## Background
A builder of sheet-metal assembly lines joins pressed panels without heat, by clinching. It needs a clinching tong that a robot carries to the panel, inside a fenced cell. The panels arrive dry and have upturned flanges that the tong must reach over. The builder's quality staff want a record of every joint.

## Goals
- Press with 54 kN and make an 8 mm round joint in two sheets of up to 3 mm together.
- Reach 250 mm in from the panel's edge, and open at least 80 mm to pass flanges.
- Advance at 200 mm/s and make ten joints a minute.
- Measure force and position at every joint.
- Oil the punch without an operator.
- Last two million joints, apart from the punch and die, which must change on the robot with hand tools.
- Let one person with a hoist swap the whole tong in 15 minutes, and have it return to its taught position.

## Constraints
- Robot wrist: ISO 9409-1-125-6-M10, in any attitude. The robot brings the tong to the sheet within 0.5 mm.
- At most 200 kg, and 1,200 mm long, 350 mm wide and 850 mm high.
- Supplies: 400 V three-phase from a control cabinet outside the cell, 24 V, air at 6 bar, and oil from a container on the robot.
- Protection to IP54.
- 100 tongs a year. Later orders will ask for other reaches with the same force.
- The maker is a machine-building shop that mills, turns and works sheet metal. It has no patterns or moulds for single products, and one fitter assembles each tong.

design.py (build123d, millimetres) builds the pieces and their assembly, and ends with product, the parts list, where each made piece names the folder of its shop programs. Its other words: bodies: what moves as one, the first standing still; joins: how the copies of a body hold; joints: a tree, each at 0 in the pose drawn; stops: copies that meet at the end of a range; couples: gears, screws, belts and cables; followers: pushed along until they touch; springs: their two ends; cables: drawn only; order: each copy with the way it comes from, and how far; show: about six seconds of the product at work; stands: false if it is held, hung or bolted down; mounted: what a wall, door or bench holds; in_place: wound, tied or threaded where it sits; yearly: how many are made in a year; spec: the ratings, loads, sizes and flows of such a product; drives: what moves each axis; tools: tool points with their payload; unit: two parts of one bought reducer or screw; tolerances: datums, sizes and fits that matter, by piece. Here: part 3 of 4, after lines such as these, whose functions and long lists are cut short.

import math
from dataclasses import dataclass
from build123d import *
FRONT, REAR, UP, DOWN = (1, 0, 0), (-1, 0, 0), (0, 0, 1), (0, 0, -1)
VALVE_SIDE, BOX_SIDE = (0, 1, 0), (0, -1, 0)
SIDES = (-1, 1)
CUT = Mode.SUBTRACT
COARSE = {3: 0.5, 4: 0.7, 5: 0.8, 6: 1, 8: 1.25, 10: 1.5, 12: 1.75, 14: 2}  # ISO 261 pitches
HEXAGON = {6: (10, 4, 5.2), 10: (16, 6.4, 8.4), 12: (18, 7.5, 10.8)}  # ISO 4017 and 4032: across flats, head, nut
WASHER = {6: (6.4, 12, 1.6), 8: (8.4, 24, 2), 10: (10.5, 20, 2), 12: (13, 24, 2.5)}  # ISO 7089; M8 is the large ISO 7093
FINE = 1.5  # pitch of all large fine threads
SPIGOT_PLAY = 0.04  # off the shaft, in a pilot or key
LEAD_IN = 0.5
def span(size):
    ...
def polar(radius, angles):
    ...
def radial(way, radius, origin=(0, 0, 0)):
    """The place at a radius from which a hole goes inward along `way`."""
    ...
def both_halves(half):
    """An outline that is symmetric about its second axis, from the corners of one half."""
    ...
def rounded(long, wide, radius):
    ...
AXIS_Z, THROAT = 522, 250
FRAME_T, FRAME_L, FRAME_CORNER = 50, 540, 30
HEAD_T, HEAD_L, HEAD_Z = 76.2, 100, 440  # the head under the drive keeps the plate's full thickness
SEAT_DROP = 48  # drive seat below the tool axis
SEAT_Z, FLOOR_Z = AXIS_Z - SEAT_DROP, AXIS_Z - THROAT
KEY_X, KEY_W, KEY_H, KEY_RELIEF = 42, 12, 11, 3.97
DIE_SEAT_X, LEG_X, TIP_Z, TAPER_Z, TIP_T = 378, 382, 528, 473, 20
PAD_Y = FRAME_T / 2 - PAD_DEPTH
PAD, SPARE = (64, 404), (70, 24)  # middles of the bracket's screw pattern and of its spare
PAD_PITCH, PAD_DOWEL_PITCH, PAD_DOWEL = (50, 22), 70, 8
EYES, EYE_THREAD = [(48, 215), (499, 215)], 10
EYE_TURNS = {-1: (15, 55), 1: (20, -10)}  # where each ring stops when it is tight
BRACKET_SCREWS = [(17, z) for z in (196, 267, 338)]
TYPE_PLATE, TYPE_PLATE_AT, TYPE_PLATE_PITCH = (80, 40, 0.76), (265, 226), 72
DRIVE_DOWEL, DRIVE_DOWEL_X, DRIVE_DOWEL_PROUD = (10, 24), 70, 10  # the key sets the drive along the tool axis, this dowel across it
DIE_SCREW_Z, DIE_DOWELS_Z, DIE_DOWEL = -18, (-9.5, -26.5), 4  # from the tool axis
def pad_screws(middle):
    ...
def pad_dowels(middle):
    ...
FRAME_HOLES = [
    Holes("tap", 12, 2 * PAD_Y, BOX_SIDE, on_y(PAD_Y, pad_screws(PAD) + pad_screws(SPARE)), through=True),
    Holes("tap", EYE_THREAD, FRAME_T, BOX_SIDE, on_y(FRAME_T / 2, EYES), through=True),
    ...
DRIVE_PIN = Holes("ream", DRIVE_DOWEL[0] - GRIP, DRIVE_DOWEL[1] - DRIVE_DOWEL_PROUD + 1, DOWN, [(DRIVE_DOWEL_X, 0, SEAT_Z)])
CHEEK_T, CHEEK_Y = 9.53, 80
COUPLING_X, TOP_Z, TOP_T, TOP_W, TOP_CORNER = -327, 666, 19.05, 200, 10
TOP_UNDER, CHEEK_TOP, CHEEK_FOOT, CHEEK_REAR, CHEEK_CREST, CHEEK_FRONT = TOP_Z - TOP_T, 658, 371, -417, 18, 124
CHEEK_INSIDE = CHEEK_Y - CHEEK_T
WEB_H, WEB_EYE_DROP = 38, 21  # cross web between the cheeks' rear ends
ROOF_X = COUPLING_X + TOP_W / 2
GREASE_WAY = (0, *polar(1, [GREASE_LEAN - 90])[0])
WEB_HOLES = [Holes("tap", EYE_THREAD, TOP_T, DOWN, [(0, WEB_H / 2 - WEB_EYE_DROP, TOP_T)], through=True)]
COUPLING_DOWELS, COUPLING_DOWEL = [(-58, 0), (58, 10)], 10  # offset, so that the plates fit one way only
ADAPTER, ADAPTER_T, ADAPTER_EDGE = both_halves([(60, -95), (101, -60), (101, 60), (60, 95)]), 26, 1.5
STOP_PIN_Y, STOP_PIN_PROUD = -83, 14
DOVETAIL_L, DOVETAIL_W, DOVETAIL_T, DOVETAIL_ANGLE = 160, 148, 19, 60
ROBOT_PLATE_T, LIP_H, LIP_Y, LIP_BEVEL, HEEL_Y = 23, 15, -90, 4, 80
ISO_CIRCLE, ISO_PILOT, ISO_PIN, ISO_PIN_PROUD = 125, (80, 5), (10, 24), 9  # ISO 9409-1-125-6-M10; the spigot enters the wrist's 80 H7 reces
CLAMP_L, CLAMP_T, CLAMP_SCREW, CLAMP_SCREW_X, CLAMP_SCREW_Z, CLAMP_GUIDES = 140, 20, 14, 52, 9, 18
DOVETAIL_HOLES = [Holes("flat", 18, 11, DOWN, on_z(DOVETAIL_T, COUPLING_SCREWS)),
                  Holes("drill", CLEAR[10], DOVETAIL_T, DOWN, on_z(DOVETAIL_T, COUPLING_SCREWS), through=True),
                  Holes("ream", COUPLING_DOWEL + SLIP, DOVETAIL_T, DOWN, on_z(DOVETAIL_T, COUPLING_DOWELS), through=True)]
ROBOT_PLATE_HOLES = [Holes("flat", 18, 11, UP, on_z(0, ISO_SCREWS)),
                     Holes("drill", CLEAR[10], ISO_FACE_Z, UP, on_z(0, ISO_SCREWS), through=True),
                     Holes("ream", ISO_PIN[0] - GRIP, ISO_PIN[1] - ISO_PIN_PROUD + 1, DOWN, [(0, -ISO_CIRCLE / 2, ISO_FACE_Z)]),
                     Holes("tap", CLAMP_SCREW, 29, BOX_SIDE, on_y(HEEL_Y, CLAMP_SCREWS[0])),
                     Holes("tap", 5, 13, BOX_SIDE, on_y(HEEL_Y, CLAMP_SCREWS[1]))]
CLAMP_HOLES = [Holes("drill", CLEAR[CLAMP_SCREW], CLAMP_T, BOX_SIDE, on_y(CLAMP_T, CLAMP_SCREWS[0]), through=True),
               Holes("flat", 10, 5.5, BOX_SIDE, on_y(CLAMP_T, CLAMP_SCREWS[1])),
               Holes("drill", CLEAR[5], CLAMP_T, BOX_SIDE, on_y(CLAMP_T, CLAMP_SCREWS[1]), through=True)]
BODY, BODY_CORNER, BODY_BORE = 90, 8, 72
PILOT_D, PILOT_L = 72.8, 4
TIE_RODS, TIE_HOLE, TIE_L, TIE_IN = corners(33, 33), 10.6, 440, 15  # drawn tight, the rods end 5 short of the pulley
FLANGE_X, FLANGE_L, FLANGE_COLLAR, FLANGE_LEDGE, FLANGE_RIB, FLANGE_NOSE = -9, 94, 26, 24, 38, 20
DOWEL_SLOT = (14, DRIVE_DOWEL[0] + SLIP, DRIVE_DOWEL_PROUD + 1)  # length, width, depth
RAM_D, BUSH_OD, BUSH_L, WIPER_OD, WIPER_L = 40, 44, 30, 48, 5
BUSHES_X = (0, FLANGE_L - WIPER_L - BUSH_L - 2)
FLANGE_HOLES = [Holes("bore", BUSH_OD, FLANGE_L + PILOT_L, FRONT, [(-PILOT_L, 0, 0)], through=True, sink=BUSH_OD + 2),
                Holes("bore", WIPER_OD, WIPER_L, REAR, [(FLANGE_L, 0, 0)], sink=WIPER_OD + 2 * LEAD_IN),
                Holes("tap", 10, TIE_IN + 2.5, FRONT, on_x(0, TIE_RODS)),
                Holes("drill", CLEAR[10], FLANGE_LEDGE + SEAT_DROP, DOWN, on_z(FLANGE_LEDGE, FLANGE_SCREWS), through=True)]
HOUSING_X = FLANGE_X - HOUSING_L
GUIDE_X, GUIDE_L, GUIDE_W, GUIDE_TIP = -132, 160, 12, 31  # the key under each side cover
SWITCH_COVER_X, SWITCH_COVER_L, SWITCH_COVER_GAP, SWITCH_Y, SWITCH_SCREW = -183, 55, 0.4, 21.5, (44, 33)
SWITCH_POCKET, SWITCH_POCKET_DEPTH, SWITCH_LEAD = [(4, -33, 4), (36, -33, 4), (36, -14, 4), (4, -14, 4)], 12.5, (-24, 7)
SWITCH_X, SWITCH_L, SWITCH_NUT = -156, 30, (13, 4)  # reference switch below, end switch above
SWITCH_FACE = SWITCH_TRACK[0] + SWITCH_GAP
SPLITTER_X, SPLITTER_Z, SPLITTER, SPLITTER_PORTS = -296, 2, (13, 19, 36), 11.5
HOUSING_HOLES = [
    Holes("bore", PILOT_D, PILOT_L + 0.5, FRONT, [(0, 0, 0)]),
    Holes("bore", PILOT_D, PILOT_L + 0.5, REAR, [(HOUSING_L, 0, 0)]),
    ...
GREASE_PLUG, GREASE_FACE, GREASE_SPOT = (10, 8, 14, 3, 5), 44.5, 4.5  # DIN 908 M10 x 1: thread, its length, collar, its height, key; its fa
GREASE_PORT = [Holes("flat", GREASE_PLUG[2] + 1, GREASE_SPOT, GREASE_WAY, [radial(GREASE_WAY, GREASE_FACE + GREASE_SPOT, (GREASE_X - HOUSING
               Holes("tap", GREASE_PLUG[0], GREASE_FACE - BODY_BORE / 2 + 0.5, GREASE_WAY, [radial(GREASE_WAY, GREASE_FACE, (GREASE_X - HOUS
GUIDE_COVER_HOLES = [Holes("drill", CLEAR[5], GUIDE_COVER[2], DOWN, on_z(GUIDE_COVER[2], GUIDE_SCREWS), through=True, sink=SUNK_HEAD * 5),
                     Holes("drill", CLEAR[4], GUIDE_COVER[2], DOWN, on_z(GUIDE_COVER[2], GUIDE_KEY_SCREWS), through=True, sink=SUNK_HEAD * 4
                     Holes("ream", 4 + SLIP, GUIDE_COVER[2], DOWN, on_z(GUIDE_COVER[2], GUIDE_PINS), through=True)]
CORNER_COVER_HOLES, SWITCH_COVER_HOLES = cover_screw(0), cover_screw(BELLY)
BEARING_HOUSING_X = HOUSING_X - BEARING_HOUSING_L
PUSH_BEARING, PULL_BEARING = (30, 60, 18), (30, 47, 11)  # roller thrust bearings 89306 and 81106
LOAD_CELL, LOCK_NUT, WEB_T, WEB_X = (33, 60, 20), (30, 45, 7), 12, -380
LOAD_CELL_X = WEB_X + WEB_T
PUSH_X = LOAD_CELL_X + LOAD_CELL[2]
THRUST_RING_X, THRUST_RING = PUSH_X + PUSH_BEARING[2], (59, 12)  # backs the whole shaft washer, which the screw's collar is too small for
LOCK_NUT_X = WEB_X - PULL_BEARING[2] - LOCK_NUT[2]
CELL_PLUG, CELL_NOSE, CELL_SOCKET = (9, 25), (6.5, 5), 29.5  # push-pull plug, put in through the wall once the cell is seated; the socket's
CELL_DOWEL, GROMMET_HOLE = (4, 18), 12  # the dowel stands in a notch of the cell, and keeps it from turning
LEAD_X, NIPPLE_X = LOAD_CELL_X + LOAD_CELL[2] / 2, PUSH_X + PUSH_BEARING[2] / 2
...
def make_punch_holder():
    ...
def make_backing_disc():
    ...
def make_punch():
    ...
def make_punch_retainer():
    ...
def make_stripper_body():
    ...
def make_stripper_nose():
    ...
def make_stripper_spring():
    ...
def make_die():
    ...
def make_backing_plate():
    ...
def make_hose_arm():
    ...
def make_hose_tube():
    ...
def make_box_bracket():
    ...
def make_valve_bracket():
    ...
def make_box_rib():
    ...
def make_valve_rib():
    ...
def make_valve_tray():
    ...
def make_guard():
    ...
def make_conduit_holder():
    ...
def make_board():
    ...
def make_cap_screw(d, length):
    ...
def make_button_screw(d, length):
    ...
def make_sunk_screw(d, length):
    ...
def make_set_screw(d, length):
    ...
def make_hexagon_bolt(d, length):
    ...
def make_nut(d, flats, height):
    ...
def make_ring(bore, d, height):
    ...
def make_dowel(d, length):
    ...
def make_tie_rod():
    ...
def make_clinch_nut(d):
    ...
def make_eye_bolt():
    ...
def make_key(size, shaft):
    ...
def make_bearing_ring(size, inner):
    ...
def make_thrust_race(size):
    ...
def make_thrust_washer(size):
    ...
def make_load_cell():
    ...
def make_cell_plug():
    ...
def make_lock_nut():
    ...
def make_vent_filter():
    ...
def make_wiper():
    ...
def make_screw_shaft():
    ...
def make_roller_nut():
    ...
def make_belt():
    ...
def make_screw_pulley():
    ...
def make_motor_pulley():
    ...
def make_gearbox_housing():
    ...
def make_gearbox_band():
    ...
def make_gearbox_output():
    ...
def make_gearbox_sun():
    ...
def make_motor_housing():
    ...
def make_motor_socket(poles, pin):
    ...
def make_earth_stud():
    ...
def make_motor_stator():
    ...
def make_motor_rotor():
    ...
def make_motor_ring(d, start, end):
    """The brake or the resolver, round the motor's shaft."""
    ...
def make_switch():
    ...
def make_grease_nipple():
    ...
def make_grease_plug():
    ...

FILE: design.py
def make_grommet():
    bore, d, rim = CELL_PLUG[0] - 0.3, GROMMET_HOLE + RUBBER_GRIP, GROMMET_HOLE + 4
    with BuildPart() as grommet:
        turned([(d, -8, LEAD_IN), (d, 0), (rim, 0), (rim, 2.5, 1)], [(bore, -8), (bore, 2.5)])
    return grommet.part


def make_splitter():
    long, deep, high = SPLITTER
    with BuildPart() as splitter:
        across(rounded(long, high, 2), -deep, 0)
        for holes in SPLITTER_MOUTHS:
            for mouth in holes.at:
                rod(mouth, holes.along, 15, SPLITTER_STUB + 1)
        drill(SPLITTER_MOUTHS + SPLITTER_HOLES)
    return splitter.part


def m12_coupling(length):
    turned([(12, -M12_IN, LEAD_IN), (12, 0), (15, 0), (15, length, 0.8)])


def make_metal_plug():
    with BuildPart() as plug:
        m12_coupling(10)
        turned([(12, 10), (12, 13), (20, 13, 1), (20, 22, 1), (18, 22), (18, 44), (15, 44), (15, M12_PLUG_L - 4), (12, M12_PLUG_L - 4), (12, M12_PLUG_L, 1)])
        hexagon(17, 46, M12_PLUG_L - 5)
    return plug.part


def make_plug_nut():
    with BuildPart() as nut:
        m12_coupling(10)
    return nut.part


def make_plug_body():
    with BuildPart() as body:
        turned([(15, 10, 1), (15, 32), (10, 38), (8, 48)])
    return body.part


def make_angled_plug():
    with BuildPart() as plug:
        m12_coupling(16)
        turned([(12, 16), (12, 32), (15, 32, 1), (15, 44, 1.5)])
        rod((0, 0, 38), FRONT, 11, 20)
    return plug.part


def make_socket_cap():
    with BuildPart() as cap:
        m12_coupling(11)
        hexagon(16, 3, 10)
    return cap.part


def make_socket():
    with BuildPart() as socket:
        turned([(SOCKET_THREAD, -SOCKET_L, LEAD_IN), (SOCKET_THREAD, 0), (15, 0), (15, SOCKET_PROUD)])
        hexagon(18, 0, 4)
        disc(12, SOCKET_PROUD - M12_IN - 0.5, SOCKET_PROUD, CUT)
    return socket.part


def make_gland():
    with BuildPart() as gland:
        turned([(SOCKET_THREAD, -6, LEAD_IN), (SOCKET_THREAD, 0), (15, 0), (15, 24, 3)])
        hexagon(18, 0, 4)
        hexagon(17, 10, 19)
        disc(5, -6, 24, CUT)
    return gland.part


def make_blind_plug():
    with BuildPart() as plug:
        turned([(CONDUIT_THREAD, -6, LEAD_IN), (CONDUIT_THREAD, 0), (24, 0), (24, 3, 1)])
        block(span(24), span(1.5), (1.5, 3), CUT)
    return plug.part


def make_push_button():
    with BuildPart() as button:
        turned([(BUTTON_D, -30, LEAD_IN), (BUTTON_D, 0), (22, 0), (22, 2, 0.8)])
        ring(15, 16, 1, 2, mode=CUT)
    return button.part


def box_shell(face, rim):
    """One half of the enclosure, from its outer face to its rim, with the four corner posts."""
    way = math.copysign(1, rim - face)
    across(rounded(*BOX, BOX_R), face, rim)
    u, v, post = BOX[0] / 2, BOX[1] / 2, BOX_POST
    quarter = [(u - post, v - BOX_WALL, 2), (u - post, v - post, 4), (u - BOX_WALL, v - post, 2)]
    across(both_halves(quarter + [(a, -b, r) for a, b, r in reversed(quarter)]), face + way * BOX_WALL, rim, CUT)


def make_box_base():
    with BuildPart() as base:
        box_shell(0, -BOX_BASE)
        for mouth in BOX_FLOOR_HOLES[1].at:
            rod(mouth, VALVE_SIDE, *BOARD_BOSS)
        block((-BOX[0] / 2, BOX_WALL - BOX[0] / 2), *[[at + u for u in span(size)] for at, size in zip(MULTIPOLE_AT, MULTIPOLE_CUTOUT)], CUT)
        drill(BOX_WALL_HOLES + BOX_FLOOR_HOLES)
    return base.part


def make_box_lid():
    with BuildPart() as lid:
        box_shell(LID_FACE, -BOX_BASE)
        break_edges(lid.faces().sort_by(Axis.Y)[0], 1.5)
        drill(LID_HOLES)
    return lid.part


def make_multipole():
    deep, wide, high = MULTIPOLE
    with BuildPart() as housing:
        prism(rounded(wide, MULTIPOLE_FLANGE[1], 4), Plane.YZ, -MULTIPOLE_FLANGE[0], 0)
        prism(rounded(wide, high, 4), Plane.YZ, -deep, 0)
        prism(rounded(wide - 8, high - 8, 2), Plane.YZ, -deep, 12 - deep, CUT)
        for y in (-8, 0, 8):
            for z in range(-20, 21, 8):
                rod((12 - deep, y, z), REAR, 2.5, 9)  # eighteen contacts
        for side in SIDES:
            rod((LEVER_PIVOT[0], -wide / 2 - 3, side * LEVER_PIVOT[1]), VALVE_SIDE, 4, wide + 6)
        drill(MULTIPOLE_HOLES)
    return housing.part


def make_lever():
    half, (x, z) = MULTIPOLE[1] / 2, LEVER[0]
    with BuildPart() as lever:
        for side in SIDES:
            across([(x - 8, z + 1.2), (x, z + 1.2)] + LEVER[:0:-1], side * half, side * (half + 1.2))
        block((x - 8, x), span(2 * half), (z, z + 1.2))
        rod((LEVER_PIVOT[0], -half - 3, LEVER_PIVOT[1]), VALVE_SIDE, 4, 2 * half + 6, CUT)
    return lever.part


# ================================================================ spray pneumatics
def make_elbow(size):
    thread, body, high, long, flats = size
    with BuildPart() as elbow:
        turned([(thread, -ELBOW_IN, LEAD_IN), (thread, 0), (body, 0), (body, high + 5)])
        hexagon(flats, high + 5, high + 8)
        rod((0, 0, high), FRONT, 8.5, long - 2)
        rod((long - 2, 0, high), FRONT, 9.5, 2)
        rod((0, 0, high), FRONT, HOSE_D, long, CUT)
        disc(2.5, -ELBOW_IN, high, CUT)
    return elbow.part


def make_conduit_fitting():
    body, length, thread = CONDUIT_FITTING
    with BuildPart() as fitting:
        turned([(CONDUIT_THREAD, -thread, LEAD_IN), (CONDUIT_THREAD, 0), (body - 2, 0), (body - 2, 9), (body, 9), (body, length, 1)],
               [(TUBE_BORE, -thread), (TUBE_BORE, 9), (CONDUIT_D, 9), (CONDUIT_D, length)])
        prism(polar(body / 2 + 0.5, range(0, 360, 60)), Plane.XY, 0, 6)
        disc(TUBE_BORE, 0, 6, CUT)
    return fitting.part


def make_hose_bush():
    with BuildPart() as bush:
        turned([(TUBE_BORE + RUBBER_GRIP, -8, LEAD_IN), (TUBE_BORE + RUBBER_GRIP, 0), (16, 0), (16, 2, 0.8)], [(10, -8), (10, 2, 0.8)])
    return bush.part


def make_hose_grommet():
    bore, groove, rim = HOSE_GROMMET
    with BuildPart() as grommet:
        turned([(rim, -TRAY_T - 2, 1), (rim, -TRAY_T), (groove, -TRAY_T), (groove, 0), (rim, 0), (rim, 2, 1)], [(bore, -TRAY_T - 2), (bore, 2)])
    return grommet.part


def make_pump():
    x = PUMP_CLAMP[0] / 2
    with BuildPart() as pump:
        for start, d, length in ((-x - 6, PUMP_NECK, 2 * x + 6), (x, PUMP_D - 4, 8), (x + 8, PUMP_D, PUMP_L - 18), (x + PUMP_L - 10, PUMP_D - 6, 10), (x + PUMP_L, 12, 8)):
            rod((start, PUMP_AXIS, 0), FRONT, d, length)
        rod(PUMP_PORTS[2].at[0], UP, 12, PUMP_D / 2)
        block(span(PUMP_CLAMP[0]), (0, PUMP_CLAMP[1]), span(PUMP_CLAMP[2]))
        drill(PUMP_HOLES + PUMP_PORTS)
    return pump.part


def make_valve():
    with BuildPart() as valve:
        across(rounded(VALVE[0], VALVE[2], 2), 0, VALVE[1])
        rod((-VALVE_PORT_X, VALVE[1] / 2, VALVE[2] / 2), UP, 8, 9)  # silencer
        drill(VALVE_HOLES + VALVE_PORTS)
    return valve.part


def make_valve_coil():
    long, deep, high = VALVE_COIL
    x, y, top = -VALVE[0] / 2, VALVE[1] / 2, 14
    with BuildPart() as coil:
        across([(x, top), (x - long, top, 3), (x - long, top - high / 2), (x, top - high / 2)], y - deep / 2, y + deep / 2)
        across([(x - 1, top - high / 2), (x - long + 1, top - high / 2), (x - long + 1, top - high, 2), (x - 1, top - high, 2)], y - deep / 2 + 1, y + deep / 2 - 1)  # plug
        rod((x - long, y, 0), REAR, 16, 3)
    return coil.part


def make_regulator():
    long, wide, high = REGULATOR
    with BuildPart() as regulator:
        prism(both_halves([(wide / 2, v, 4) for v in (0, high)]), Plane.YZ, *span(long))
        rod((-long / 2, 0, high / 2), REAR, 30, REGULATOR_NECK)
        rod((-long / 2 - 4, 0, high / 2), REAR, 38, 5)  # panel nut
        rod((-long / 2 - REGULATOR_NECK, 0, high / 2), FRONT, 12, 10, CUT)
        drill(REGULATOR_PORTS + REGULATOR_HOLES)
    return regulator.part


def make_regulator_knob():
    with BuildPart() as knob:
        turned([(12, -9, LEAD_IN), (12, 0), (KNOB[0] - 3, 0), (KNOB[0] - 3, 8), (KNOB[0], 8), (KNOB[0], KNOB[1], 2)])
    return knob.part


def make_gauge():
    d, neck, high = GAUGE
    with BuildPart() as gauge:
        turned([(AIR_THREAD, -8, LEAD_IN), (AIR_THREAD, 0), (12, 0), (12, neck), (d, neck, 2), (d, neck + high - 4), (d - 2, neck + high - 4), (d - 2, neck + high - 1)])
        hexagon(14, 2, neck)
    return gauge.part


def make_gauge_window():
    d, neck, high = GAUGE
    with BuildPart() as window:
        turned([(d, neck + high - 4), (d, neck + high, 0.5)], [(d - 2, neck + high - 4), (d - 2, neck + high - 1), (0, neck + high - 1)])
    return window.part


def make_tag():
    with BuildPart() as tag:
        prism(rounded(*TAG[:2], 2), Plane.XY, 2.5, 2.5 + TAG[2])
        with GridLocations(TAG[0] - 7, 0, 2, 1):
            Box(1.5, 5, 10, mode=CUT)
        rod((-3, 0, 0), FRONT, 7, 6)  # its tie
        rod((-3, 0, 0), FRONT, HOSE_D, 6, CUT)
    return tag.part


# ================================================================ places
def facing(point, way, x_dir=None):
    return Plane(origin=point, x_dir=x_dir, z_dir=way).location


def on_axis(x, z=AXIS_Z):
    return Location((x, 0, z), (0, 90, 0))


def mouths(place, holes, down=0, x_dir=None):
    """A place at each hole, `down` inside its mouth, with z pointing out of the hole."""
    way = Vector(holes.along)
    return [place * facing(Vector(mouth) + way * down, -way, x_dir) for mouth in holes.at]


def fitted(piece, *rows):
    return [place * piece for row in rows for place in row]


def point(place, *xyz):
    return tuple((place * Pos(*xyz)).position)


CHEEKS_AT = [facing((PAD[0], y, PAD[1]), BOX_SIDE, FRONT) for y in (-CHEEK_INSIDE, CHEEK_Y)]
SPACERS_AT = [facing((PAD[0], y, PAD[1]), BOX_SIDE, FRONT) for y in (-PAD_Y, CHEEK_INSIDE)]
WEB_AT = facing((CHEEK_REAR + TOP_T, 0, TOP_UNDER - WEB_H / 2), REAR, BOX_SIDE)
TOP_AT, ADAPTER_AT, DOVETAIL_AT, ROBOT_AT = (Pos(COUPLING_X, 0, z) for z in (TOP_UNDER, TOP_Z, TOP_Z + ADAPTER_T, TOP_Z + ADAPTER_T + DOVETAIL_T))
CLAMP_AT = ROBOT_AT * Pos(0, HEEL_Y, 0)
TYPE_PLATE_PLACE = facing((TYPE_PLATE_AT[0], FRAME_T / 2, TYPE_PLATE_AT[1]), VALVE_SIDE, REAR)
FLANGE_AT, HOUSING_AT, BEARING_HOUSING_AT, BELT_HOUSING_AT, COVER_AT, ARM_AT = (
    Pos(x, 0, AXIS_Z) for x in (FLANGE_X, HOUSING_X, BEARING_HOUSING_X, BELT_HOUSING_X, BELT_HOUSING_X - COVER_T, ARM_X))
GUIDE_KEYS_AT, GUIDE_COVERS_AT = ([facing((GUIDE_X, s * y, AXIS_Z), (0, s, 0), FRONT) for s in SIDES] for y in (GUIDE_TIP, BODY / 2))
SWITCH_COVERS_AT, CORNER_COVERS_AT = ([Location((SWITCH_COVER_X + k * SWITCH_COVER_L, 0, AXIS_Z), (turn, 0, 0)) for turn in (0, 180)] for k in range(2))
SPLITTER_AT = Pos(SPLITTER_X, -BODY / 2, AXIS_Z + SPLITTER_Z)
CAP_AT, CARRIER_AT, PUNCH_HOLDER_AT = on_axis(BELT_HOUSING_X - CAP_L), on_axis(CARRIER_X), on_axis(HOLDER_X)
MOTOR_PLATE_AT, GEARBOX_AT, MOTOR_AT = (on_axis(x, MOTOR_Z) for x in (MOTOR_PLATE_X, GEARBOX_X, MOTOR_X))
POWER_SOCKET_AT, SIGNAL_SOCKET_AT = mouths(MOTOR_AT, MOTOR_SOCKET_HOLES[0])
CELL_PLUG_AT = Pos(LEAD_X, 0, AXIS_Z + CELL_SOCKET)
PULL_BEARING_AT = on_axis(WEB_X) * Rot(180, 0, 0)
REAR_BEARING_X, TIE_SEAT_X, BELT_FLOOR_X = BELT_HOUSING_X - REAR_BEARING[2], BELT_HOUSING_X + TIE_SEAT, BELT_HOUSING_X + BELT_DEPTH
JACK_X, JACK_FOOT = MOTOR_PLATE_X + MOTOR_PLATE_T / 2, MOTOR_Z + MOTOR_PLATE[1] / 2
DIE_AT, BACKING_AT = (facing((x, 0, AXIS_Z), REAR, BOX_SIDE) for x in (DIE_X, DIE_SEAT_X))
TUBE_X = ARM_X - TUBE_L
BOX_BRACKET_AT, VALVE_BRACKET_AT, TRAY_AT = Pos(0, -FRAME_T / 2, 0), Pos(0, FRAME_T / 2, 0), Pos(0, TRAY_Y, 0)
BOX_PLACE = Pos(BOX_AT[0], BOX_Y, BOX_AT[1])
BOARD_PLACE = BOX_PLACE * facing((BOARD_AT[0], -BOX_WALL - BOARD_BOSS[1], BOARD_AT[1]), BOX_SIDE, FRONT)
MULTIPOLE_PLACE, BUTTON_PLACE = BOX_PLACE * Pos(-BOX[0] / 2, *MULTIPOLE_AT), mouths(BOX_PLACE, LID_HOLES[2])[0]
GLAND_AT, *SOCKETS_AT = mouths(BOX_PLACE, BOX_WALL_HOLES[0], x_dir=DOWN)
CODING_AT, VALVE_PLUG_AT, SPARE_AT, SWITCH_PLUG_AT, SECOND_SPARE_AT = (at * Pos(0, 0, SOCKET_PROUD) for at in SOCKETS_AT)
SPLITTER_PLUGS_AT = [at for holes in SPLITTER_MOUTHS for at in mouths(SPLITTER_AT, holes)]
PUMP_PLACE, VALVE_PLACE = (TRAY_AT * Pos(x, TRAY_T, z) for x, z in (PUMP_AT, VALVE_AT))
REGULATOR_PLACE, CONDUIT_HOLDER_AT = TRAY_AT * Pos(*REGULATOR_AT, TRAY_BOTTOM + TRAY_T), TRAY_AT * Pos(*HOLDER_AT, TRAY_TOP)
GUARD_AT, GAUGE_AT = TRAY_AT * Pos(0, TRAY_DEPTH, 0), REGULATOR_PLACE * Pos(0, 0, REGULATOR[2])
FITTINGS_AT = [facing((TUBE_X, 0, AXIS_Z + TUBE_Z), REAR), CONDUIT_HOLDER_AT * facing((-TRAY_T, 0, CONDUIT_Z), REAR)]
SPRAY_ELBOWS_AT = [mouths(PUNCH_HOLDER_AT, holes, x_dir=UP)[0] * Rot(0, 0, turn) for holes, turn in zip(HOLDER_PORTS, (-60, 85))]
VALVE_ELBOWS_AT = [at for holes in VALVE_PORTS for at in mouths(VALVE_PLACE, holes, x_dir=FRONT)]
PUMP_ELBOWS_AT = [mouths(PUMP_PLACE, holes, x_dir=way)[0] for holes, way in zip(PUMP_PORTS, (UP, DOWN, FRONT))]
REGULATOR_ELBOWS_AT = [mouths(REGULATOR_PLACE, holes, x_dir=(side, 0, 0))[0] for holes, side in zip(REGULATOR_PORTS, SIDES)]

TAGS_AT = [facing(on, (0, on[1], 0), way) for on, way in (((-4, -100, 272), (-1, 0, -0.5)), ((-128, 130, 299), (-1, 0, 0.5)), ((-128, 116, 384), (-0.3, 0, -1)),
                                                          ((-175, 120, 368), REAR), ((-246, 98, 268), (0.1, 0, -1)))]
WRAPS = [((31, -48, 347), (0.4, 0, -1)), ((-40, 83, 308), (0.3, -0.3, 1))]


def ribs_at(b):
    return [facing((b.web_x, b.side * (FRAME_T / 2 + BRACKET_T), z), (0, 0, b.side), FRONT) for z in b.ribs]


def round_axis(x, places, z=AXIS_Z, way=REAR):
    return [facing((x, u, z + v), way) for u, v in places]


def both_faces(y, places):
    return [facing((x, side * y, z), (0, side, 0), UP) for side in SIDES for x, z in places]


if __name__ == "__main__":
    button_m4x6, elbow, metal_plug = make_button_screw(4, 6), make_elbow(ELBOW), make_metal_plug()
    eye_bolt, nut_m6, buffer, conduit_fitting = make_eye_bolt(), make_nut(6, HEXAGON[6][0], HEXAGON[6][2]), make_buffer(), make_conduit_fitting()
    assembly = Compound(children=[
        Pos() * make_c_frame(),  # C-frame
        TYPE_PLATE_PLACE * make_type_plate(),  # Type plate
        *fitted(make_button_screw(3, 6), mouths(Pos(), FRAME_HOLES[6], -TYPE_PLATE[2])),  # Type plate screw
        *[at * Rot(0, 0, turn) * eye_bolt for at, turn in zip(both_faces(FRAME_T / 2, EYES), EYE_TURNS[-1] + EYE_TURNS[1])],  # Eye bolt
        mouths(WEB_AT, WEB_HOLES[0], x_dir=(0, 1, 0))[0] * Rot(0, 0, -15) * eye_bolt,  # Eye bolt
        *fitted(make_cheek(), CHEEKS_AT),  # Cheek
        TOP_AT * make_top_plate(),  # Top plate
        WEB_AT * make_rear_web(),  # Rear web
        Pos(ROOF_X, 0, TOP_UNDER) * make_roof_web(),  # Roof web
        *fitted(make_cheek_spacer(), SPACERS_AT),  # Cheek spacer
        *fitted(make_cap_screw(12, 75), both_faces(CHEEK_Y, pad_screws(PAD))),  # Cheek screw
        *fitted(make_dowel(PAD_DOWEL, 70), both_faces(CHEEK_Y - 71, pad_dowels(PAD))),  # Cheek dowel
        ADAPTER_AT * make_adapter_plate(),  # Adapter plate
        DOVETAIL_AT * make_dovetail_plate(),  # Dovetail plate
        *fitted(make_dowel(COUPLING_DOWEL, 50), mouths(DOVETAIL_AT, DOVETAIL_HOLES[2], 55)),  # Coupling dowel
        *fitted(make_cap_screw(10, 50), mouths(DOVETAIL_AT, DOVETAIL_HOLES[0], DOVETAIL_HOLES[0].depth)),  # Coupling screw
        ADAPTER_AT * Pos(0, STOP_PIN_Y, 0) * make_dowel(COUPLING_DOWEL, ADAPTER_T + STOP_PIN_PROUD),  # Stop pin
        ROBOT_AT * make_robot_plate(),  # Robot plate
        *fitted(make_dowel(*ISO_PIN), mouths(ROBOT_AT, ROBOT_PLATE_HOLES[2], ISO_PIN[1] - ISO_PIN_PROUD)),  # Flange pin
        CLAMP_AT * make_clamp_bar(),  # Clamp bar
        *fitted(make_cap_screw(CLAMP_SCREW, 45), mouths(CLAMP_AT, CLAMP_HOLES[0])),  # Clamp screw
        *fitted(make_cap_screw(5, 25), mouths(CLAMP_AT, CLAMP_HOLES[1], CLAMP_HOLES[1].depth)),  # Clamp keeper screw

        FLANGE_AT * make_drive_flange(),  # Drive flange
        *fitted(make_dowel(*DRIVE_DOWEL), mouths(Pos(), DRIVE_PIN, DRIVE_DOWEL[1] - DRIVE_DOWEL_PROUD)),  # Drive dowel
        *fitted(make_cap_screw(10, 90), mouths(FLANGE_AT, FLANGE_HOLES[3])),  # Drive screw
        *fitted(make_ring(RAM_D, BUSH_OD, BUSH_L), [on_axis(FLANGE_X + x) for x in BUSHES_X]),  # Ram bush
        on_axis(FLANGE_X + FLANGE_L - WIPER_L) * make_wiper(),  # Wiper
        *fitted(buffer, [on_axis(FLANGE_X - PILOT_L - BUFFER[2]), on_axis(HOUSING_X + PILOT_L)]),  # Buffer
        *fitted(make_tie_rod(), round_axis(FLANGE_X + TIE_IN, TIE_RODS, way=FRONT)),  # Tie rod
        *fitted(make_ring(*WASHER[10]), round_axis(TIE_SEAT_X, TIE_RODS)),  # Tie rod washer
        *fitted(make_nut(10, HEXAGON[10][0], HEXAGON[10][2]), round_axis(TIE_SEAT_X - WASHER[10][2], TIE_RODS)),  # Tie rod nut
        HOUSING_AT * make_screw_housing(),  # Screw housing
        *fitted(make_grease_plug(), mouths(HOUSING_AT, GREASE_PORT[1])),  # Grease plug
        *fitted(make_guide_key(), GUIDE_KEYS_AT),  # Guide key
        *fitted(make_guide_cover(), GUIDE_COVERS_AT),  # Guide cover
        *fitted(make_sunk_screw(5, 12), *[mouths(at, GUIDE_COVER_HOLES[0]) for at in GUIDE_COVERS_AT]),  # Guide cover screw
        *fitted(make_sunk_screw(4, 12), *[mouths(at, GUIDE_COVER_HOLES[1]) for at in GUIDE_COVERS_AT]),  # Guide key screw
        *fitted(make_dowel(4, 12), *[mouths(at, GUIDE_COVER_HOLES[2], 12.5) for at in GUIDE_COVERS_AT]),  # Guide cover dowel
        facing((SWITCH_X, -SWITCH_Y, AXIS_Z - SWITCH_FACE), DOWN) * make_switch(),  # Reference switch
        facing((SWITCH_X, SWITCH_Y, AXIS_Z + SWITCH_FACE), UP) * make_switch(),  # End switch
        *fitted(make_nut(8, *SWITCH_NUT), [facing((SWITCH_X, s * SWITCH_Y, AXIS_Z + s * BODY / 2), (0, 0, s), FRONT) for s in SIDES]),  # Switch lock nut
        *fitted(make_switch_cover(), SWITCH_COVERS_AT),  # Switch cover
        *fitted(make_corner_cover(), CORNER_COVERS_AT),  # Corner cover
        *fitted(make_cap_screw(4, 16), *[mouths(at, CORNER_COVER_HOLES[0], CORNER_COVER_HOLES[0].depth) for at in SWITCH_COVERS_AT + CORNER_COVERS_AT]),  # Switch cover screw
        SPLITTER_AT * make_splitter(),  # Splitter
        *fitted(make_cap_screw(4, 25), mouths(SPLITTER_AT, SPLITTER_HOLES[0])),  # Splitter screw
        *fitted(metal_plug, SPLITTER_PLUGS_AT),  # Sensor plug
        BEARING_HOUSING_AT * make_bearing_housing(),  # Bearing housing
        *fitted(make_grommet(), mouths(BEARING_HOUSING_AT, BEARING_HOUSING_HOLES[5])),  # Lead grommet
        *fitted(make_grease_nipple(), mouths(BEARING_HOUSING_AT, BEARING_HOUSING_HOLES[8]), mouths(CARRIER_AT, CARRIER_NIPPLE[1])),  # Grease nipple
        on_axis(LOAD_CELL_X) * make_load_cell(),  # Load cell
        CELL_PLUG_AT * make_cell_plug(),  # Load cell plug
        *fitted(make_dowel(*CELL_DOWEL), mouths(BEARING_HOUSING_AT, BEARING_HOUSING_HOLES[6], CELL_DOWEL[1] + 0.5)),  # Load cell dowel
        on_axis(PUSH_X) * make_thrust_race(PUSH_BEARING),  # Press bearing race
        on_axis(PUSH_X) * make_thrust_washer(PUSH_BEARING),  # Press bearing shaft washer
        on_axis(THRUST_RING_X) * make_thrust_ring(),  # Thrust ring
        PULL_BEARING_AT * make_thrust_race(PULL_BEARING),  # Return bearing race
        PULL_BEARING_AT * make_thrust_washer(PULL_BEARING),  # Return bearing shaft washer
        on_axis(LOCK_NUT_X) * make_lock_nut(),  # Bearing lock nut
        on_axis(SCREW_REAR) * make_screw_shaft(),  # Roller screw shaft
        on_axis(NUT_X) * make_roller_nut(),  # Roller screw nut
        CARRIER_AT * make_nut_carrier(),  # Nut carrier
        CARRIER_AT * make_clamp_ring(),  # Clamp ring
        *fitted(make_set_screw(8, 10), *[mouths(CARRIER_AT, holes, 0.5) for holes in CARRIER_HOLES]),  # Nut set screw
        on_axis(RAM_X) * make_ram(),  # Ram

        BELT_HOUSING_AT * make_belt_housing(),  # Belt housing
        *fitted(make_set_screw(8, 8), *[mouths(BELT_HOUSING_AT, holes)[:2] for holes in BELT_HOUSING_HOLES[-2:]]),  # Blanking screw
        on_axis(SUPPORT_X) * make_ring(*SUPPORT_WASHER),  # Support washer
        on_axis(FRONT_BEARING_X) * make_bearing_ring(FRONT_BEARING, inner=True),  # Front bearing inner ring
        on_axis(FRONT_BEARING_X) * make_bearing_ring(FRONT_BEARING, inner=False),  # Front bearing outer ring
        on_axis(REAR_BEARING_X) * make_bearing_ring(REAR_BEARING, inner=True),  # Rear bearing inner ring
        on_axis(REAR_BEARING_X) * make_bearing_ring(REAR_BEARING, inner=False),  # Rear bearing outer ring
        on_axis(SCREW_KEY_X) * make_key(SCREW_KEY, FRONT_BEARING[0]),  # Screw key
        on_axis(PULLEY_X) * make_screw_pulley(),  # Screw pulley
        on_axis(REAR_BEARING_X - WASHER[12][2]) * make_ring(*WASHER[12]),  # Shaft washer
        on_axis(REAR_BEARING_X - WASHER[12][2] - HEXAGON[12][2]) * make_nut(12, HEXAGON[12][0], HEXAGON[12][2]),  # Shaft nut
        on_axis(PULLEY_X + (PULLEY_W - BELT_W) / 2) * make_belt(),  # Toothed belt
        on_axis(MOTOR_KEY_X, MOTOR_Z) * make_key(MOTOR_KEY, GEAR_SHAFT),  # Gearbox key
        on_axis(PULLEY_X, MOTOR_Z) * make_motor_pulley(),  # Motor pulley
        facing((PULLEY_X + PULLEY_RECESS[1], 0, MOTOR_Z), REAR) * make_ring(*WASHER[8]),  # Pulley washer
        facing((PULLEY_X + PULLEY_RECESS[1] - WASHER[8][2], 0, MOTOR_Z), REAR) * make_cap_screw(8, 20),  # Pulley screw, thread lock
        COVER_AT * make_belt_cover(),  # Belt cover
        *fitted(make_sunk_screw(5, 16), mouths(COVER_AT, COVER_HOLES[1])),  # Belt cover screw
        *fitted(make_dowel(5, 16), mouths(COVER_AT, COVER_HOLES[2], 16.5)),  # Belt cover dowel
        CAP_AT * make_end_cap(),  # End cap
        CAP_AT * Pos(0, 0, CAP_IN[1][1]) * make_vent_filter(),  # Vent filter
        *fitted(make_sunk_screw(4, 16), mouths(CAP_AT, CAP_HOLES[0])),  # End cap screw
        MOTOR_PLATE_AT * make_motor_plate(),  # Motor plate
        *fitted(make_ring(*WASHER[6]), round_axis(BELT_FLOOR_X, PLATE_SCREWS, MOTOR_Z)),  # Motor plate washer
        *fitted(make_cap_screw(6, 20), round_axis(BELT_FLOOR_X - WASHER[6][2], PLATE_SCREWS, MOTOR_Z)),  # Motor plate screw
        Pos(JACK_X, 0, AXIS_Z + BLOCK_UNDER - HEXAGON[6][1]) * make_hexagon_bolt(6, 30),  # Jack screw
        Pos(JACK_X, 0, JACK_FOOT) * nut_m6,  # Jack screw nut
        *fitted(make_sunk_screw(6, 20), mouths(MOTOR_PLATE_AT, MOTOR_PLATE_HOLES[0])),  # Gearbox screw
        GEARBOX_AT * make_gearbox_housing(),  # Gearbox housing
        GEARBOX_AT * make_gearbox_band(),  # Gearbox adapter
        GEARBOX_AT * make_gearbox_output(),  # Gearbox output
        GEARBOX_AT * make_gearbox_sun(),  # Gearbox sun
        MOTOR_AT * make_motor_housing(),  # Motor housing
        MOTOR_AT * make_motor_stator(),  # Motor stator
        MOTOR_AT * make_motor_rotor(),  # Motor rotor
        MOTOR_AT * make_motor_ring(MOTOR_BORE, *BRAKE),  # Motor brake
        MOTOR_AT * make_motor_ring(MOTOR_CAP[0] - 10, *RESOLVER),  # Motor resolver
        MOTOR_AT * facing(EARTH_STUD, DOWN) * make_earth_stud(),  # Earth stud
        POWER_SOCKET_AT * make_motor_socket(6, 2),  # Power connector
        SIGNAL_SOCKET_AT * make_motor_socket(12, 1),  # Resolver connector
        *fitted(make_cap_screw(6, 25), mouths(MOTOR_AT, MOTOR_HOLES[0])),  # Motor screw

        PUNCH_HOLDER_AT * make_punch_holder(),  # Punch holder
        on_axis(DISC_X) * make_backing_disc(),  # Backing disc
        on_axis(PUNCH_X) * make_punch(),  # Punch
        on_axis(RETAINER_X) * make_punch_retainer(),  # Punch retainer
        on_axis(SPRING_X) * make_stripper_spring(),  # Stripper spring
        on_axis(NOSE_X) * make_stripper_nose(),  # Stripper nose
        on_axis(STRIPPER_X) * Rot(0, 0, -45) * make_stripper_body(),  # Stripper body
        *fitted(elbow, SPRAY_ELBOWS_AT),  # Spray elbow
        *fitted(make_set_screw(6, 5), *[mouths(PUNCH_HOLDER_AT, holes) for holes in HOLDER_PORTS[2:-1]]),  # Port plug
        *fitted(make_set_screw(6, 10), mouths(PUNCH_HOLDER_AT, HOLDER_PORTS[-1], -5)),  # Bottom port plug
        BACKING_AT * make_backing_plate(),  # Backing plate
        DIE_AT * make_die(),  # Die
        *fitted(make_cap_screw(5, 16), mouths(DIE_AT, DIE_HOLES[0], DIE_HOLES[0].depth)),  # Die screw
        *fitted(make_dowel(DIE_DOWEL, 20), mouths(DIE_AT, DIE_HOLES[2], DIE_FOOT - 0.5)),  # Die dowel
        ARM_AT * make_hose_arm(),  # Hose arm
        *fitted(make_cap_screw(6, 25), mouths(ARM_AT, ARM_HOLES[2])),  # Hose arm screw
        on_axis(TUBE_X, AXIS_Z + TUBE_Z) * Rot(0, 0, -60) * make_hose_tube(),  # Hose tube
        on_axis(ARM_X + TUBE_SPIGOT, AXIS_Z + TUBE_Z) * make_hose_bush(),  # Hose bush
        *fitted(conduit_fitting, FITTINGS_AT),  # Conduit fitting

        BOX_BRACKET_AT * make_box_bracket(),  # Box bracket
        *fitted(make_box_rib(), ribs_at(BOX_BRACKET)),  # Box bracket rib
        VALVE_BRACKET_AT * make_valve_bracket(),  # Valve bracket
        *fitted(make_valve_rib(), ribs_at(VALVE_BRACKET)),  # Valve bracket rib
        *fitted(make_cap_screw(8, 20), both_faces(FRAME_T / 2 + BRACKET_T, BRACKET_SCREWS)),  # Bracket screw
        BOX_PLACE * make_box_base(),  # Junction box
        *fitted(make_ring(*BOX_SEAL), mouths(BOX_PLACE, BOX_FLOOR_HOLES[0])),  # Box screw seal
        *fitted(make_cap_screw(4, 10), mouths(BOX_PLACE, BOX_FLOOR_HOLES[0], -BOX_SEAL[2])),  # Box screw
        BOARD_PLACE * make_board(),  # Distribution board
        *fitted(make_cap_screw(3, 6), mouths(BOX_PLACE, BOX_FLOOR_HOLES[1], -BOARD[2])),  # Board screw
        BOX_PLACE * make_box_lid(),  # Box lid
        *fitted(make_cap_screw(4, 20), mouths(BOX_PLACE, LID_HOLES[0], LID_HOLES[0].depth)),  # Lid screw
        BUTTON_PLACE * make_push_button(),  # Spray test button
        *fitted(make_blind_plug(), mouths(BOX_PLACE, BOX_WALL_HOLES[1])),  # Blind plug
        MULTIPOLE_PLACE * make_multipole(),  # Multipole connector
        *fitted(make_lever(), [MULTIPOLE_PLACE, MULTIPOLE_PLACE * Rot(180, 0, 0)]),  # Multipole latch
        *fitted(make_cap_screw(4, 8), mouths(MULTIPOLE_PLACE, MULTIPOLE_HOLES[0])),  # Multipole screw
        GLAND_AT * make_gland(),  # Cable gland
        *fitted(make_socket(), SOCKETS_AT),  # Box socket
        CODING_AT * metal_plug,  # Coding plug
        VALVE_PLUG_AT * make_plug_nut(),  # Valve plug nut
        VALVE_PLUG_AT * make_plug_body(),  # Valve plug
        SWITCH_PLUG_AT * make_angled_plug(),  # Angled plug
        *fitted(make_socket_cap(), [SPARE_AT, SECOND_SPARE_AT]),  # Socket cap

        TRAY_AT * make_valve_tray(),  # Valve tray
        *fitted(button_m4x6, mouths(TRAY_AT, TRAY_HOLES[0])),  # Tray screw
        *fitted(make_clinch_nut(4), mouths(TRAY_AT, TRAY_HOLES[2]), mouths(TRAY_AT, TRAY_HOLES[3])),  # Tray nut
        *fitted(make_clinch_nut(6), mouths(TRAY_AT, TRAY_HOLES[5])),  # Guard nut
        *fitted(make_hose_grommet(), mouths(TRAY_AT, TRAY_HOLES[6])),  # Hose grommet
        PUMP_PLACE * make_pump(),  # Metering pump
        *fitted(make_cap_screw(4, 40), mouths(PUMP_PLACE, PUMP_HOLES[0])),  # Pump screw
        VALVE_PLACE * make_valve(),  # Spray valve
        VALVE_PLACE * make_valve_coil(),  # Spray valve coil
        *fitted(make_cap_screw(4, 45), mouths(VALVE_PLACE, VALVE_HOLES[0])),  # Valve screw
        *fitted(elbow, VALVE_ELBOWS_AT, PUMP_ELBOWS_AT),  # Hose elbow
        REGULATOR_PLACE * make_regulator(),  # Regulator

        REGULATOR_PLACE * facing((-REGULATOR[0] / 2 - REGULATOR_NECK, 0, REGULATOR[2] / 2), REAR) * make_regulator_knob(),  # Regulator knob
        *fitted(make_button_screw(4, 8), mouths(TRAY_AT, TRAY_HOLES[4])),  # Regulator screw
        *fitted(make_elbow(AIR_ELBOW), REGULATOR_ELBOWS_AT),  # Regulator elbow
        GAUGE_AT * make_gauge(),  # Pressure gauge
        GAUGE_AT * make_gauge_window(),  # Gauge window
        CONDUIT_HOLDER_AT * make_conduit_holder(),  # Conduit holder
        *fitted(button_m4x6, mouths(CONDUIT_HOLDER_AT, CONDUIT_HOLDER_HOLES[0])),  # Holder screw
        CONDUIT_HOLDER_AT * facing((0, 0, CONDUIT_Z), FRONT, VALVE_SIDE) * make_nut(CONDUIT_THREAD, 24, 5),  # Conduit lock nut
        GUARD_AT * make_guard(),  # Guard
        *fitted(make_ring(*WASHER[6]), mouths(GUARD_AT, GUARD_HOLES[0])),  # Guard washer
        *fitted(make_button_screw(6, 12), mouths(GUARD_AT, GUARD_HOLES[0], -WASHER[6][2])),  # Guard screw
        *fitted(make_tag(), TAGS_AT),  # Cable tag
        *fitted(make_ring(*WRAP), [facing(on, way) * Pos(0, 0, -WRAP[2] / 2) for on, way in WRAPS]),  # Cable wrap
    ])


# ================================================================ product
ORANGE, GREEN, BLACK, GREY, SHEATH = "#f57c00 paint", "#0a4f4a paint", "#10161d paint", "#959aa3 paint", "#8f959b plastic"
ALLOY, STRUCTURAL, TOOL, AL, SHEET_AL = "alloy steel 42CrMo4", "structural steel S355", "tool steel O1", "aluminium 6061-T6", "aluminium 5052-H32"
MOTOR = "AC servo motor 84 mm, 400 V, 7 N m, 28 N m peak, 5000 rpm, with resolver, PT1000 and 9 N m holding brake"
GEARBOX = "planetary gearbox 84 mm, ratio 3, 120 N m peak, with adapter and clamp hub"
ROLLER_SCREW = "planetary roller screw 25 x 10, 9 rollers, 74 kN dynamic, hardened and ground, nut with grease hole, ends machined to order"
ENCLOSURE = "die-cast aluminium enclosure 160 x 100 x 70, IP66, with lid gasket, machined to order"
MULTIPOLE_NAME = "bulkhead connector size 10B, 18 poles, 16 A, with gasket and two latches"
VALVE_NAME, GAUGE_NAME = "3/2 solenoid valve on a sub-base with two outlets, 24 V 2 W, 10 bar, with silencer and plug", "pressure gauge 40, 0 to 10 bar, G1/8 at the back"
REGULATOR_NAME, VALVE_PLUG_NAME = "air pressure regulator G1/8, 0.5 to 8 bar, with locking knob", "moulded M12 A plug, 4 pins, 4 A"
M12_MALE, SWITCH_NAME = (True, 12, 1, -M12_IN, 0), "inductive proximity switch M8 x 1 x 30, flush, PNP, 24 V, 2 mm, lead at the side"


def thread(male, d, pitch, start, end):
    return {"male": male, "d": d, "pitch": pitch, "from": [0, 0, start], "to": [0, 0, end]}


def tapped(table):
    return [{"male": False, "d": h.d, "pitch": h.pitch, "from": list(at), "to": list(Vector(at) + Vector(h.along) * h.depth)} for h in table if h.kind == "tap" for at in h.at]


def made(folder, material, finish, *threads):
    return {"folder": folder, "material": material, "finish": finish} | ({"threads": list(threads)} if threads else {})


def bought(name, material, finish, grams, *threads):
    return {"bought": name, "material": material, "finish": finish, "grams": grams} | ({"threads": list(threads)} if threads else {})


def standard(name, finish="zinc steel"):
    return {"bought": name, "finish": finish}


def copies(name, last=1, first=1):
    return [f"{name}-{k}" for k in range(first, last + 1)]


def ones(*names):
    return [f"{name}-1" for name in names]


def put(names, way=None, travel=0):
    names = [names if names[0] == "@" or names[-1].isdigit() else f"{names}-1"] if isinstance(names, str) else names
    return {"put": names} | ({"from": list(way), "travel": travel} if way else {})


def group(name, *steps):
    return {"group": name, "steps": list(steps)}


def joined(names, to, how):
    return [[name, to, how] for name in names]


def lead(d, finish, *stations, on_ram=0):
    """A cable or hose; a station is a point, or (place, point, direction) on a part. The first `on_ram` of them travel with the ram."""
    points = [Vector(point(s[0], *s[1]) if isinstance(s[0], Location) else s) for s in stations]
    through = []
    for k, (station, here) in enumerate(zip(stations, points)):
        if isinstance(station[0], Location):
            way = Vector(point(station[0], *station[2])) - station[0].position
        else:
            way = (points[min(k + 1, len(points) - 1)] - here).normalized() + (here - points[max(k - 1, 0)]).normalized()
        through.append(["ram" if k < on_ram else "frame", [round(v, 1) for v in here], [round(v, 3) for v in way.normalized()]])
    return {"d": d, "finish": finish, "through": through}


def out_of(elbow_at, size=ELBOW):
    return (elbow_at, (size[3] - 2, 0, size[2]), FRONT)


def into(elbow_at, size=ELBOW):
    return (elbow_at, (size[3] - 2, 0, size[2]), REAR)


def tagged(k):
    return [(TAGS_AT[k], (x, 0, 0), FRONT) for x in (-3, 3)]


def out_of_switch(cover_at):
    z = 3 - SWITCH_FACE - SWITCH_L
    return (cover_at, (SWITCH_X - SWITCH_COVER_X - 4, -SWITCH_Y - 1, z), REAR), (cover_at, (0, SWITCH_LEAD[0], z), REAR)


def box_wire(start, plug):
    return lead(3, "black rubber", start, (BOARD_PLACE, (*BOARD_PLUGS[plug], BOARD[2] + 7), DOWN))


def motor_lead(socket_at, side, *stations):
    return lead(2, "black rubber", (socket_at, (0, 0, -6), DOWN), *[(MOTOR_AT, (x, side * MOTOR_SOCKET_Y, z), way) for x, z, way in stations])


def dowelled(zone, *rows):
    holes = [radial(h.along, -h.depth / 2, at) for h in rows if h.kind == "ream" for at in h.at]
    return {"general": "ISO 2768-mK", "features": [{"at": list(at), "position": zone} for at in holes]}


TUBE_AT = Pos(0, 0, AXIS_Z + TUBE_Z)
CONDUIT_RUN = [(-262, 30, 590), (-325, 57, 566), (-343, 58, 525), (-330, 64, 485), (-298, 76, 452), (-256, 93, 436)]


def spray_hose(finish, elbow_at, side, *in_tray):
    """From the punch holder through tube and conduit, and down through the tray's grommet."""
    y = side * (HOSE_D / 2 + 0.2)
    return lead(HOSE_D, finish, out_of(elbow_at), (TUBE_AT, (ARM_X + ARM_T, y, 0), REAR), (TUBE_AT, (TUBE_X - CONDUIT_FITTING[1] - 30, y, 0), REAR),
                *[(u, v + y, w) for u, v, w in CONDUIT_RUN], (CONDUIT_HOLDER_AT, (-TRAY_T - CONDUIT_FITTING[1], y, CONDUIT_Z), FRONT),
                (CONDUIT_HOLDER_AT, (CONDUIT_FITTING[2], y, CONDUIT_Z), FRONT), (TRAY_AT, (HOSE_HOLE_X, HOLDER_AT[1] + y, TRAY_TOP), (0.2, 0, -1)), *in_tray, on_ram=3)


RAM_BODY = ones("Roller screw nut", "Nut carrier", "Clamp ring", "Ram", "Punch holder", "Backing disc", "Punch", "Punch retainer", "Stripper body", "Stripper spring",
                "Hose arm", "Hose arm screw", "Hose tube", "Hose bush", "Conduit fitting", "Bottom port plug")
RAM_BODY += copies("Grease nipple", 2, 2) + copies("Nut set screw", 2) + copies("Spray elbow", 2) + copies("Port plug", 4)
SCREW_BODY = ones("Roller screw shaft", "Thrust ring", "Press bearing shaft washer", "Return bearing shaft washer", "Bearing lock nut", "Front bearing inner ring", "Rear bearing inner ring",
                  "Support washer", "Screw key", "Screw pulley", "Shaft washer", "Shaft nut")
PORT_SIDES, GREASE_SIDE = [(0, -y, x) for x, y, _ in PORT_WAYS], radial(GREASE_WAY, 1)
PUNCH_POINT = [PUNCH_X + PUNCH_L, 0, AXIS_Z]
FRAME_DATUMS = [[HEAD_L - 10, 0, SEAT_Z], [KEY_X + (KEY_W - SPIGOT_PLAY) / 2, 0, SEAT_Z + KEY_H / 2], [DRIVE_DOWEL_X, 0, SEAT_Z - KEY_H / 2]]
FLANGE_DATUMS = [[FLANGE_COLLAR / 2, 0, -SEAT_DROP], [KEY_X - FLANGE_X + KEY_W / 2, 0, KEY_H / 2 - SEAT_DROP], [DRIVE_DOWEL_X - FLANGE_X, DOWEL_SLOT[1] / 2, KEY_H / 2 - SEAT_DROP]]

product = {
    "name": "Servo clinching tong, robot end effector",
    "yearly": 100,
    "pieces": {
        "C-frame": made("c_frame", ALLOY, ORANGE),
        "Type plate": made("type_plate", SHEET_AL, BLACK),
        "Cheek": made("cheek", STRUCTURAL, ORANGE),
        "Top plate": made("top_plate", STRUCTURAL, ORANGE),
        "Rear web": made("rear_web", STRUCTURAL, ORANGE),
        "Roof web": made("roof_web", STRUCTURAL, ORANGE),
        "Cheek spacer": made("cheek_spacer", STRUCTURAL, "blackened steel"),
        "Adapter plate": made("adapter_plate", AL, "aluminium"),
        "Dovetail plate": made("dovetail_plate", ALLOY, "zinc steel"),
        "Robot plate": made("robot_plate", ALLOY, "zinc steel"),
        "Clamp bar": made("clamp_bar", ALLOY, "zinc steel"),
        "Drive flange": made("drive_flange", ALLOY, "blackened steel", *tapped(FLANGE_HOLES)),
        "Screw housing": made("screw_housing", AL, GREEN, *tapped([h for h in HOUSING_HOLES + GREASE_PORT if h.fine])),
        "Guide key": made("guide_key", "phosphor bronze", "bronze"),
        "Guide cover": made("guide_cover", STRUCTURAL, GREEN),
        "Switch cover": made("switch_cover", AL, GREEN),
        "Corner cover": made("corner_cover", AL, GREEN),
        "Bearing housing": made("bearing_housing", "steel C45", GREEN),
        "Thrust ring": made("thrust_ring", ALLOY, "steel"),
        "Buffer": made("buffer", "rubber NBR", "black rubber"),
        "Belt housing": made("belt_housing", AL, BLACK),
        "Belt cover": made("belt_cover", AL, BLACK),
        "End cap": made("end_cap", AL, BLACK),
        "Motor plate": made("motor_plate", AL, BLACK),
        "Ram": made("ram", ALLOY, "chrome", *tapped(RAM_HOLES)),
        "Nut carrier": made("nut_carrier", ALLOY, "steel", thread(False, RING_THREAD, FINE, 0, 10)),
        "Clamp ring": made("clamp_ring", ALLOY, "steel", thread(True, RING_THREAD, FINE, 0, 9)),
        "Punch holder": made("punch_holder", ALLOY, "steel", thread(True, STEM_THREAD, FINE, 0, 15), thread(True, STRIPPER_THREAD, FINE, HOLDER_STEP + 3, HOLDER_L),
                             thread(False, RETAINER_THREAD, FINE, *BOSS_THREAD)),
        "Backing disc": made("backing_disc", TOOL, "steel"),
        "Punch": made("punch", TOOL, "steel"),
        "Punch retainer": made("punch_retainer", ALLOY, "steel", thread(True, RETAINER_THREAD, FINE, *RETAINER_SCREW)),
        "Stripper spring": made("stripper_spring", "spring steel", "steel"),
        "Stripper nose": made("stripper_nose", TOOL, "steel"),
        "Stripper body": made("stripper_body", ALLOY, "steel", thread(False, STRIPPER_THREAD, FINE, 0, 13)),
        "Backing plate": made("backing_plate", TOOL, "steel"),
        "Die": made("die", TOOL, "steel"),
        "Hose arm": made("hose_arm", AL, "aluminium", *tapped(ARM_HOLES[1:2])),
        "Hose tube": made("hose_tube", AL, BLACK, thread(True, TUBE_THREAD, FINE, TUBE_L + 3, TUBE_L + TUBE_SPIGOT)),
        "Box bracket": made("box_bracket", SHEET_AL, "aluminium"),
        "Box bracket rib": made("box_rib", SHEET_AL, "aluminium"),
        "Valve bracket": made("valve_bracket", SHEET_AL, "aluminium"),
        "Valve bracket rib": made("valve_rib", SHEET_AL, "aluminium"),
        "Valve tray": made("valve_tray", "steel DC01", BLACK),
        "Conduit holder": made("conduit_holder", "steel DC01", BLACK),
        "Guard": made("guard", "PC", "clear"),
        "Distribution board": made("board", "FR4", "green plastic"),

        # The gaskets and O-rings that come with enclosure, connectors and fittings aren't drawn
        "Motor housing": bought(MOTOR, "aluminium", BLACK, 1900, *tapped(MOTOR_SOCKET_HOLES)),
        "Motor stator": bought(MOTOR, "electrical steel and copper", "copper", 2700),
        "Motor rotor": bought(MOTOR, "steel and magnets", "steel", 1900),
        "Motor brake": bought(MOTOR, "steel", "steel", 700),
        "Motor resolver": bought(MOTOR, "steel", "steel", 200),
        "Earth stud": bought(MOTOR, "brass", "brass", 1.7),
        "Power connector": bought("M23 power inlet connector, 6 poles, 630 V 30 A", "zinc", "chrome", 45, thread(True, CONDUIT_THREAD, FINE, -6, 0)),
        "Resolver connector": bought("M23 signal connector, 12 poles, 160 V 7 A", "zinc", "chrome", 40, thread(True, CONDUIT_THREAD, FINE, -6, 0)),
        "Gearbox housing": bought(GEARBOX, "steel", BLACK, 2600, *tapped(GEARBOX_HOLES)),
        "Gearbox adapter": bought(GEARBOX, "aluminium", "aluminium", 460, *tapped(BAND_HOLES)),
        "Gearbox output": bought(GEARBOX, "hardened steel", "steel", 670, *tapped(GEAR_SHAFT_HOLES)),
        "Gearbox sun": bought(GEARBOX, "hardened steel", "steel", 390),
        "Roller screw shaft": bought(ROLLER_SCREW, "hardened steel", "steel", 1900, thread(True, 12, COARSE[12], 0, SCREW_STEPS[1][1] - SCREW_REAR),
                                     thread(True, LOCK_NUT[0], FINE, SCREW_STEPS[4][1] - SCREW_REAR, LOCK_NUT_X + LOCK_NUT[2] + 1 - SCREW_REAR)),
        "Roller screw nut": bought(ROLLER_SCREW, "hardened steel", "steel", 850),
        "Press bearing race": bought("cylindrical roller thrust bearing 89306, 30 x 60 x 18, 197 kN static", "bearing steel", "steel", 150),
        "Press bearing shaft washer": bought("cylindrical roller thrust bearing 89306, 30 x 60 x 18, 197 kN static", "bearing steel", "steel", 95),
        "Return bearing race": bought("cylindrical roller thrust bearing 81106, 30 x 47 x 11, 78 kN static", "bearing steel", "steel", 37),
        "Return bearing shaft washer": bought("cylindrical roller thrust bearing 81106, 30 x 47 x 11, 78 kN static", "bearing steel", "steel", 23),
        "Support washer": bought("support washer DIN988 S 25 x 35 x 2, hardened spring steel", "spring steel", "steel", 7.4),
        "Front bearing inner ring": standard("BEARING 6205", "steel"),
        "Front bearing outer ring": standard("BEARING 6205", "steel"),
        "Rear bearing inner ring": standard("BEARING 6004", "steel"),
        "Rear bearing outer ring": standard("BEARING 6004", "steel"),
        "Bearing lock nut": bought("slotted shaft nut KM6, M30 x 1.5", "steel", "blackened steel", 45, thread(False, LOCK_NUT[0], FINE, 0, LOCK_NUT[2])),
        "Load cell": bought("ring load cell 60 kN, strain gauge bridge 350 ohm, 10 V, with a radial socket", "stainless steel", "steel", 210),
        "Load cell plug": bought("push-pull plug 9 mm, 5 pins, shielded", "brass", "chrome", 10),
        "Ram bush": bought("wrapped composite bush 40 x 44 x 30, PTFE-lined steel", "steel", "bronze", 60),
        "Wiper": bought("rod wiper 40 x 48 x 5/7, NBR in a steel case", "rubber NBR", "black rubber", 8),
        "Screw pulley": bought("timing pulley HTD 8M, 35 teeth, 36 wide, one flange, bore 25 with keyway, steel", "steel", "steel", 1600),
        "Motor pulley": bought("timing pulley HTD 8M, 26 teeth, 36 wide, one flange, bore 20 with keyway, steel", "steel", "steel", 790),
        "Toothed belt": bought("timing belt 8M, 8 mm pitch, 480 long, 36 wide, polyurethane with carbon cord", "TPU", "black rubber", 85),
        "Vent filter": bought("sintered filter disc 12 x 1.5, 40 micron", "sintered bronze", "bronze", 1),
        "Screw key": bought("parallel key DIN6885 A 8 x 7 x 36, steel C45", "steel C45", "steel", 15),
        "Gearbox key": bought("round-ended key 6 x 6 x 28, steel C45", "steel C45", "steel", 8),
        "Pulley washer": bought("large washer ISO7093 M8, 24 x 2", "steel", "zinc steel", 6),
        "Grease nipple": bought("drive-in funnel grease nipple DIN3405 for a 6 hole", "steel", "zinc steel", 1.5),
        "Grease plug": bought("screw plug DIN908 M10x1, steel, hexagon socket 5", "steel", "zinc steel", 7.3, thread(True, GREASE_PLUG[0], 1, -GREASE_PLUG[1], 0)),
        "Eye bolt": bought("eye bolt DIN580 M10, 230 kg, steel C15E, zinc-plated", "forged steel C15E", "zinc steel", 93, thread(True, EYE_THREAD, COARSE[EYE_THREAD], -EYE_BOLT[0], 0)),
        "Reference switch": bought(SWITCH_NAME, "stainless steel", "steel", 11, thread(True, 8, 1, 0, SWITCH_L)),
        "End switch": bought(SWITCH_NAME, "stainless steel", "steel", 11, thread(True, 8, 1, 0, SWITCH_L)),
        "Switch lock nut": bought("sensor lock nut M8 x 1", "brass", "chrome", 3, thread(False, 8, 1, 0, SWITCH_NUT[1])),
        "Lead grommet": bought("push-in grommet for a 12 hole, to seal on 9", "rubber NBR", "black rubber", 1),
        "Splitter": bought("M12 A Y-splitter, 4 pins, 4 A", "TPU", "black plastic", 25, *tapped(SPLITTER_MOUTHS)),
        "Sensor plug": bought("shielded M12 A plug, 4 pins, 4 A, field wired", "zinc", "chrome", 45, thread(*M12_MALE)),
        "Coding plug": bought("shielded M12 A coding plug, 4 pins, bridged inside", "zinc", "chrome", 45, thread(*M12_MALE)),
        "Valve plug nut": bought(VALVE_PLUG_NAME, "brass", "chrome", 10, thread(*M12_MALE)),
        "Valve plug": bought(VALVE_PLUG_NAME, "TPU", "black plastic", 7),
        "Angled plug": bought("angled M12 A plug, 4 pins, 4 A", "PA6", "black plastic", 18, thread(*M12_MALE)),
        "Socket cap": bought("protective cap M12 x 1", "PA6", "black plastic", 4, thread(*M12_MALE)),
        "Box socket": bought("M12 A flange socket with leads, 4 pins, 4 A, M16 x 1.5", "brass", "chrome", 22, thread(True, SOCKET_THREAD, FINE, -SOCKET_L, 0),
                             thread(False, 12, 1, SOCKET_PROUD - M12_IN - 0.5, SOCKET_PROUD)),
        "Cable gland": bought("brass cable gland M16 x 1.5, for 4.5 to 9 mm, IP68", "brass", "chrome", 25, thread(True, SOCKET_THREAD, FINE, -6, 0)),
        "Blind plug": bought("brass blanking plug M20 x 1.5 with O-ring", "brass", "chrome", 14, thread(True, CONDUIT_THREAD, FINE, -6, 0)),
